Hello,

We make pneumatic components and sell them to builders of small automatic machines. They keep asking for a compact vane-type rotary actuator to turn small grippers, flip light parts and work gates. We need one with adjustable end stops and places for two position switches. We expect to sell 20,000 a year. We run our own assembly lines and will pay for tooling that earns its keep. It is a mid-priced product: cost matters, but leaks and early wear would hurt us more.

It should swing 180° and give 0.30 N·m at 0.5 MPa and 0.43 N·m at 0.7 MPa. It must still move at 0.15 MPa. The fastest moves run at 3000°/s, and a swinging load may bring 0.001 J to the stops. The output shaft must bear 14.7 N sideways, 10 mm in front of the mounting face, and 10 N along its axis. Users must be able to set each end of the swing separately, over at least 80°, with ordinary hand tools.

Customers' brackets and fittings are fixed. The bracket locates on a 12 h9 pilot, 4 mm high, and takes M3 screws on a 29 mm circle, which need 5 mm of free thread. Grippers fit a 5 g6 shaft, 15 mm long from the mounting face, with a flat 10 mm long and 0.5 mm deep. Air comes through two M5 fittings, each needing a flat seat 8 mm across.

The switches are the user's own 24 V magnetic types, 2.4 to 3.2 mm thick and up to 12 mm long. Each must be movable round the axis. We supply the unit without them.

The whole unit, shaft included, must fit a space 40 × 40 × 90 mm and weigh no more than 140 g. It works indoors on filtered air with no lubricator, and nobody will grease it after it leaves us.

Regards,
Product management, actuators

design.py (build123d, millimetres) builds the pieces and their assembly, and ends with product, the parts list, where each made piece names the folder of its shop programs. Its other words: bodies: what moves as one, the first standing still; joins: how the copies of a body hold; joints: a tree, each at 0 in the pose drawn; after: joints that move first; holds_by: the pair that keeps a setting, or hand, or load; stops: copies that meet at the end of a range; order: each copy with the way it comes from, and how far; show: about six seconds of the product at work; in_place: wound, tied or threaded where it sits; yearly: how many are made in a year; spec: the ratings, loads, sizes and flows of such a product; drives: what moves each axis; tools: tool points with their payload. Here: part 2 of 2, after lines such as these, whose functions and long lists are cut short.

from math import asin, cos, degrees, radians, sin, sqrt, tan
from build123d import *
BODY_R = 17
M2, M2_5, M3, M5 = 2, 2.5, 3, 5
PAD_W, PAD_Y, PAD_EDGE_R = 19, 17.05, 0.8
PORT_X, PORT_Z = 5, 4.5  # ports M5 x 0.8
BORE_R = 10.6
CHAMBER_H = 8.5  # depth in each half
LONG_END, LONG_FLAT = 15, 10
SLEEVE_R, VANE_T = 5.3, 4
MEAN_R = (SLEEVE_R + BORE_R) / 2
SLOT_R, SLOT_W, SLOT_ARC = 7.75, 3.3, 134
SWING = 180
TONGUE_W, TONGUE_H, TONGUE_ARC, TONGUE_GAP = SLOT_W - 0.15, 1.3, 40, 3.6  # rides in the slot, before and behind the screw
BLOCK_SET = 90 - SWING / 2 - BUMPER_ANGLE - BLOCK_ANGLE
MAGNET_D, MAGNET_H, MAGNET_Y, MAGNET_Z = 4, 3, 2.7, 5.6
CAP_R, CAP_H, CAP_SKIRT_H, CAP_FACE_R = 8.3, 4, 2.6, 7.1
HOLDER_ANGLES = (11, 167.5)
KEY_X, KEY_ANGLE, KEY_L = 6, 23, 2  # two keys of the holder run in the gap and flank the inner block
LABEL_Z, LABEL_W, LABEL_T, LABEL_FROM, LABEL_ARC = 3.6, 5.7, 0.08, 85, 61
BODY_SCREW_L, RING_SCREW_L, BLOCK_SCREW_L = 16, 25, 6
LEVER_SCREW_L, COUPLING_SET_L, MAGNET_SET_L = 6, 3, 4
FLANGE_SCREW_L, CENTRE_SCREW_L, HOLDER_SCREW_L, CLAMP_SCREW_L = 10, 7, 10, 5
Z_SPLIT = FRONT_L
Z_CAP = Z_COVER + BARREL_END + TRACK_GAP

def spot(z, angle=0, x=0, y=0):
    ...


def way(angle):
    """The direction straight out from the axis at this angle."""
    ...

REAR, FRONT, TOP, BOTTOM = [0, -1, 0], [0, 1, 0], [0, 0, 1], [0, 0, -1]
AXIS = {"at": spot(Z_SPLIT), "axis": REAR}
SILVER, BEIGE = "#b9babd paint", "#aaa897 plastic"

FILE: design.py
SLOT_END = (SLOT_ARC - TONGUE_ARC) / 2 + degrees((SLOT_W - TONGUE_W) / 2 / SLOT_R)
HOLDER_GAP = HOLDER_ANGLES[1] - HOLDER_ANGLES[0]
HOLDER_NEAR, HOLDER_FAR = HOLDER_GAP - 2 * KEY_ANGLE, 360 - HOLDER_GAP - 2 * KEY_ANGLE
AIR_TORQUE = CHAMBER_H * (BORE_R ** 2 - SLEEVE_R ** 2) / 1000  # N m for each MPa
# At a greased friction of 0.1 the squeeze of lips and O-rings drags 0.028 N m; the air's load on the lips and the round corners take 9% more.
SEAL_DRAG, AIR_LOSS = 0.028, 0.09
RATED_TORQUE, PEAK_TORQUE = [round((1 - AIR_LOSS) * AIR_TORQUE * mpa - SEAL_DRAG, 2) for mpa in (0.5, 0.7)]


def made(folder, material, finish):
    return {"folder": folder, "material": material, "finish": finish}


def special_screw(name, length, d=M3, pitch=0.5):
    return {"bought": f"{name}x{length}", "material": "stainless steel 304", "finish": "stainless steel",
            "threads": [{"male": True, "d": d, "pitch": pitch, "from": [0, 0, 0], "to": [0, 0, -length]}]}


def copies(name, count):
    return [f"{name}-{k + 1}" for k in range(count)]


product = {
    "name": "Pneumatic vane rotary actuator with angle adjuster and switch unit",
    "yearly": 20000,
    "pieces": {
        "Front body": made("front_body", "aluminium A380", SILVER),
        "Rear body": made("rear_body", "aluminium A380", SILVER),
        "Vane shaft": made("vane_shaft", "stainless steel 304", "stainless steel"),
        "Vane rubber": made("vane_rubber", "rubber NBR", "black rubber"),
        "Stopper": made("stopper", "PBT-GF30", "white plastic"),
        "Stopper seal": made("stopper_seal", "rubber NBR", "black rubber"),
        "Backup ring": made("backup_ring", "stainless steel 304", "stainless steel"),
        "Stopper ring": made("stopper_ring", "aluminium A380", "#b7b4b8 nickel"),  # electroless nickel, as on the lever
        "Stopper lever": made("stopper_lever", "alloy steel 42CrMo4", "nickel"),
        "Lever retainer": made("lever_retainer", "steel C45", "zinc steel"),
        "Bumper": made("bumper", "rubber NBR", "black rubber"),  # 90 Shore A; the seals are 70
        "Stopper block": made("stopper_block", "sintered steel", "zinc steel"),  # its pores are sealed with resin before plating
        "Block retainer": made("block_retainer", "steel DC01", "zinc steel"),
        "Coupling": made("coupling", "aluminium 6061-T6", "aluminium"),
        "Magnet lever": made("magnet_lever", "PBT-GF30", "black plastic"),
        "Main cover": made("main_cover", "ABS", BEIGE),
        "End cover": made("end_cover", "ABS", BEIGE),
        "Right holder": made("right_holder", "ABS", BEIGE),
        "Left holder": made("left_holder", "ABS", BEIGE),
        "Inner block": made("inner_block", "aluminium 6063-T6", "#26262a anodised aluminium"),
        "Outer block": made("outer_block", "aluminium 6063-T6", "#26262a anodised aluminium"),
        "Bearing outer ring": {"bought": "ball bearing MR95ZZ 5x9x3", "material": "bearing steel 100Cr6", "finish": "steel", "grams": 0.4},
        "Bearing inner ring": {"bought": "ball bearing MR95ZZ 5x9x3", "material": "bearing steel 100Cr6", "finish": "steel", "grams": 0.2},
        "Shaft O-ring": {"bought": "ORING 6.5x1.5", "material": "rubber NBR"},
        "Body O-ring": {"bought": "ORING 22.5x1", "material": "rubber NBR"},
        "Body screw": special_screw("small-head socket cap screw M3", BODY_SCREW_L),
        "Ring screw": special_screw("small-head socket cap screw M3", RING_SCREW_L),
        "Block screw": {"bought": f"ISO4762 M3x{BLOCK_SCREW_L}", "finish": "stainless steel"},
        "Lever screw": {"bought": f"ISO4762 M2x{LEVER_SCREW_L}", "finish": "stainless steel"},
        "Coupling set screw": {"bought": f"ISO4026 M2x{COUPLING_SET_L}", "finish": "stainless steel"},
        "Magnet set screw": {"bought": f"ISO4026 M2x{MAGNET_SET_L}", "finish": "stainless steel"},
        "Flange screw": {"bought": f"ISO7045 M2.5x{FLANGE_SCREW_L}", "finish": "stainless steel"},
        "Centre screw": special_screw("blunt thread-forming pan head screw for plastics 2.5", CENTRE_SCREW_L, M2_5, -1.12),
        "Holder screw": {"bought": f"ISO7045 M2x{HOLDER_SCREW_L}", "finish": "stainless steel"},
        "Clamp screw": {"bought": f"ISO7045 M2x{CLAMP_SCREW_L}", "finish": "stainless steel"},
        "Magnet": {"bought": f"MAGNET {MAGNET_D}x{MAGNET_H}"},
        "Label": {"bought": "self-adhesive polyester label 18 x 5.7", "material": "PET", "finish": "white plastic", "grams": 0.01},
    },
    "bodies": {
        "frame": ["Front body-1"],
        "shaft": ["Vane shaft-1", "Vane rubber-1", *copies("Bearing inner ring", 2), "Stopper lever-1", "Bumper-1", "Lever retainer-1", *copies("Lever screw", 2),
                  "Coupling-1", "Coupling set screw-1", "Magnet lever-1", "Magnet-1", "Magnet set screw-1"],
        "right stop": ["Stopper block-1", "Block retainer-1", "Block screw-1"],
        "left stop": ["Stopper block-2", "Block retainer-2", "Block screw-2"],
        "right holder": ["Right holder-1", "Inner block-1", "Holder screw-1", "Outer block-1", "Clamp screw-1"],
        "left holder": ["Left holder-1", "Inner block-2", "Holder screw-2", "Outer block-2", "Clamp screw-2"],
    },
    "joins": [
        ["Vane rubber-1", "Vane shaft-1", "overmould"],
        ["Bearing outer ring-1", "Front body-1", "press"],
        ["Bearing outer ring-2", "Rear body-1", "press"],
        ["Stopper lever-1", "Vane shaft-1", "clamp"],  # the two lever screws draw the retainer onto the shaft's flat
        ["Bumper-1", "Stopper lever-1", "press"],  # stretched over the post, and shut in by the ring's web
        ["Magnet-1", "Magnet lever-1", "glue"],
        ["Label-1", "Front body-1", "glue"],
    ],
    "joints": [
        {"name": "swing", "type": "hinge", "on": "frame", "moves": "shaft", **AXIS, "range": [-SWING / 2, SWING / 2]},
        {"name": "right stop", "type": "hinge", "on": "frame", "moves": "right stop", **AXIS, "range": [-SLOT_END - BLOCK_SET, SLOT_END - BLOCK_SET],
         "after": {"swing": 20}, "holds_by": ["Stopper block-1", "Stopper ring-1"]},  # set with the switch unit off, and locked at 1.1 N m
        {"name": "left stop", "type": "hinge", "on": "frame", "moves": "left stop", **AXIS, "range": [BLOCK_SET - SLOT_END, BLOCK_SET + SLOT_END],
         "after": {"swing": -20}, "holds_by": ["Stopper block-2", "Stopper ring-1"]},
        {"name": "right holder", "type": "hinge", "on": "frame", "moves": "right holder", **AXIS, "range": [-HOLDER_FAR, HOLDER_NEAR],
         "holds_by": ["Inner block-1", "Main cover-1"]},  # block and holder pinch the rims of both covers, at 0.05 N m on the screw
        {"name": "left holder", "type": "hinge", "on": "frame", "moves": "left holder", **AXIS, "range": [-HOLDER_NEAR, HOLDER_FAR],
         "holds_by": ["Inner block-2", "Main cover-1"]},
    ],
    "stops": [
        {"joint": "swing", "at": -SWING / 2, "between": ["Bumper-1", "Stopper block-1"]},
        {"joint": "swing", "at": SWING / 2, "between": ["Bumper-1", "Stopper block-2"]},
    ],
    # Supply: air at 0.15 to 0.7 MPa on the two M5 ports. There is no electric part: the switches are the user's, and the holders are empty.
    # Rated is at 0.5 MPa and peak at 0.7; both halves and the stopper make the fixed part
    "drives": [{"joint": "swing", "by": ["Rear body-1", "Vane shaft-1"], "rated": RATED_TORQUE, "peak": PEAK_TORQUE, "speed": 3000, "brake": False}],
    # 1.5 kg is the shaft's side load at rest; a swinging load may bring 0.001 J to the stops
    "tools": [{"on": "Vane shaft-1", "at": spot(LONG_FLAT / 2 - LONG_END), "payload_kg": 1.5}],
    # Chamber and seals are greased
    # The lever screws and the coupling's set screw go in with thread-locking compound; the magnet lever's goes in dry
    # Each holder takes its inner block on the bench, is hooked over the barrel's rim with its screw slack, and is tightened last
    "order": [
        {"put": ["Front body-1"]},
        {"put": ["Bearing outer ring-1", "Bearing inner ring-1"], "from": REAR, "travel": 20},
        {"put": ["Backup ring-1"], "from": REAR, "travel": 20},
        {"group": "vane", "steps": [
            {"put": ["Vane shaft-1"]},
            {"put": ["Vane rubber-1"], "in_place": "poured"},  # pressed and vulcanised onto the shaft
            {"put": ["Shaft O-ring-1"], "from": FRONT, "travel": 22},
            {"put": ["Shaft O-ring-2"], "from": REAR, "travel": 18}]},
        {"put": ["@vane"], "from": REAR, "travel": 32},
        {"group": "stopper", "steps": [{"put": ["Stopper-1"]}, {"put": ["Stopper seal-1"], "in_place": "opened"}]},  # stretched into its groove
        {"put": ["@stopper"], "from": REAR, "travel": 40},
        {"group": "rear half", "steps": [
            {"put": ["Rear body-1"]},
            {"put": ["Bearing outer ring-2", "Bearing inner ring-2"], "from": FRONT, "travel": 20},
            {"put": ["Backup ring-2"], "from": FRONT, "travel": 20},
            {"put": ["Body O-ring-1"], "from": FRONT, "travel": 6}]},
        {"put": ["@rear half"], "from": REAR, "travel": 30},
        {"put": copies("Body screw", 3), "from": REAR, "travel": 22},
        {"group": "lever", "steps": [{"put": ["Stopper lever-1"]}, {"put": ["Bumper-1"], "from": REAR, "travel": 12}]},
        {"put": ["@lever"], "from": REAR, "travel": 10},
        {"put": ["Lever retainer-1"], "from": BOTTOM, "travel": 18},
        {"put": copies("Lever screw", 2), "from": BOTTOM, "travel": 22},
        {"put": ["Coupling-1"], "from": REAR, "travel": 10},
        {"put": ["Coupling set screw-1"], "from": BOTTOM, "travel": 18},
        {"group": "adjuster", "steps": [
            {"put": ["Stopper ring-1"]},
            {"put": copies("Stopper block", 2), "from": FRONT, "travel": 18},
            {"put": copies("Block retainer", 2), "from": REAR, "travel": 8},
            {"put": copies("Block screw", 2), "from": REAR, "travel": 12}]},
        {"put": ["@adjuster"], "from": REAR, "travel": 30},
        {"put": copies("Ring screw", 3), "from": REAR, "travel": 32},
        {"group": "magnet", "steps": [{"put": ["Magnet lever-1"]}, {"put": ["Magnet-1"], "from": TOP, "travel": 5}]},
        {"put": ["@magnet"], "from": REAR, "travel": 8},
        {"put": ["Magnet set screw-1"], "from": BOTTOM, "travel": 18},
        {"put": ["Main cover-1"], "from": REAR, "travel": 18},
        {"put": copies("Flange screw", 3), "from": REAR, "travel": 28},
        *[step for k, (hand, a) in enumerate(zip(("Right", "Left"), HOLDER_ANGLES), 1) for step in (
            {"group": f"{hand} switch holder", "steps": [
                {"put": [f"{hand} holder-1"]},
                {"put": [f"Outer block-{k}"], "from": FRONT, "travel": 8},
                {"put": [f"Clamp screw-{k}"], "from": way(a), "travel": 10},
                {"put": [f"Inner block-{k}"], "from": way(a + 180), "travel": 5},
                {"put": [f"Holder screw-{k}"], "from": way(a), "travel": 15}]},
            {"put": [f"@{hand} switch holder"], "from": REAR, "travel": 20})],
        {"put": ["End cover-1"], "from": REAR, "travel": 6},
        {"put": ["Centre screw-1"], "from": REAR, "travel": 12},
        {"put": ["Label-1"], "from": way(LABEL_FROM + LABEL_ARC / 2), "travel": 6},
    ],
    "show": [
        {"move": {"swing": SWING / 2}, "seconds": 0.5},
        {"move": {"swing": -SWING / 2}, "seconds": 0.6},
        {"move": {"swing": SWING / 2}, "seconds": 0.6},
        {"move": {"swing": 0}, "seconds": 0.4},
        {"move": {"right stop": 45, "left stop": -45, "right holder": 45 - HOLDER_ANGLES[0], "left holder": 135 - HOLDER_ANGLES[1]}, "seconds": 1.2},
        {"move": {"swing": 45}, "seconds": 0.4},
        {"move": {"swing": -45}, "seconds": 0.5},
        {"move": {"swing": 45}, "seconds": 0.5},
        {"move": {"swing": 0}, "seconds": 0.3},
        {"move": {"right stop": 0, "left stop": 0, "right holder": 0, "left holder": 0}, "seconds": 1},
    ],
    "spec": {
        "size": [2 * BODY_R, LONG_END + Z_CAP + CAP_H, 2 * BODY_R],
        "grams": 122,
        "mates": [["Front body-1", "PCD 29"], ["Front body-1", "M3"], ["Rear body-1", "M5"]],
        "loads": [
            {"on": "Vane shaft-1", "newtons": 14.7, "way": [0, 0, -1], "at": spot(LONG_FLAT / 2 - LONG_END)},
            {"on": "Vane shaft-1", "newtons": 10, "way": REAR, "at": spot(-LONG_END)},
            {"joint": "swing", "newton_metres": PEAK_TORQUE},
            {"in": "Rear body-1", "bar": 7},
            {"in": "Front body-1", "bar": 7},
        ],
        "flows": [{"of": "air", "bar": 7, "in": spot(Z_SPLIT + PORT_Z, 0, side * PORT_X, 1 - PAD_Y), "out": spot(Z_SPLIT, 0, side * MEAN_R, 2), "bore": 1.2}
                  for side in (-1, 1)],
    },
}
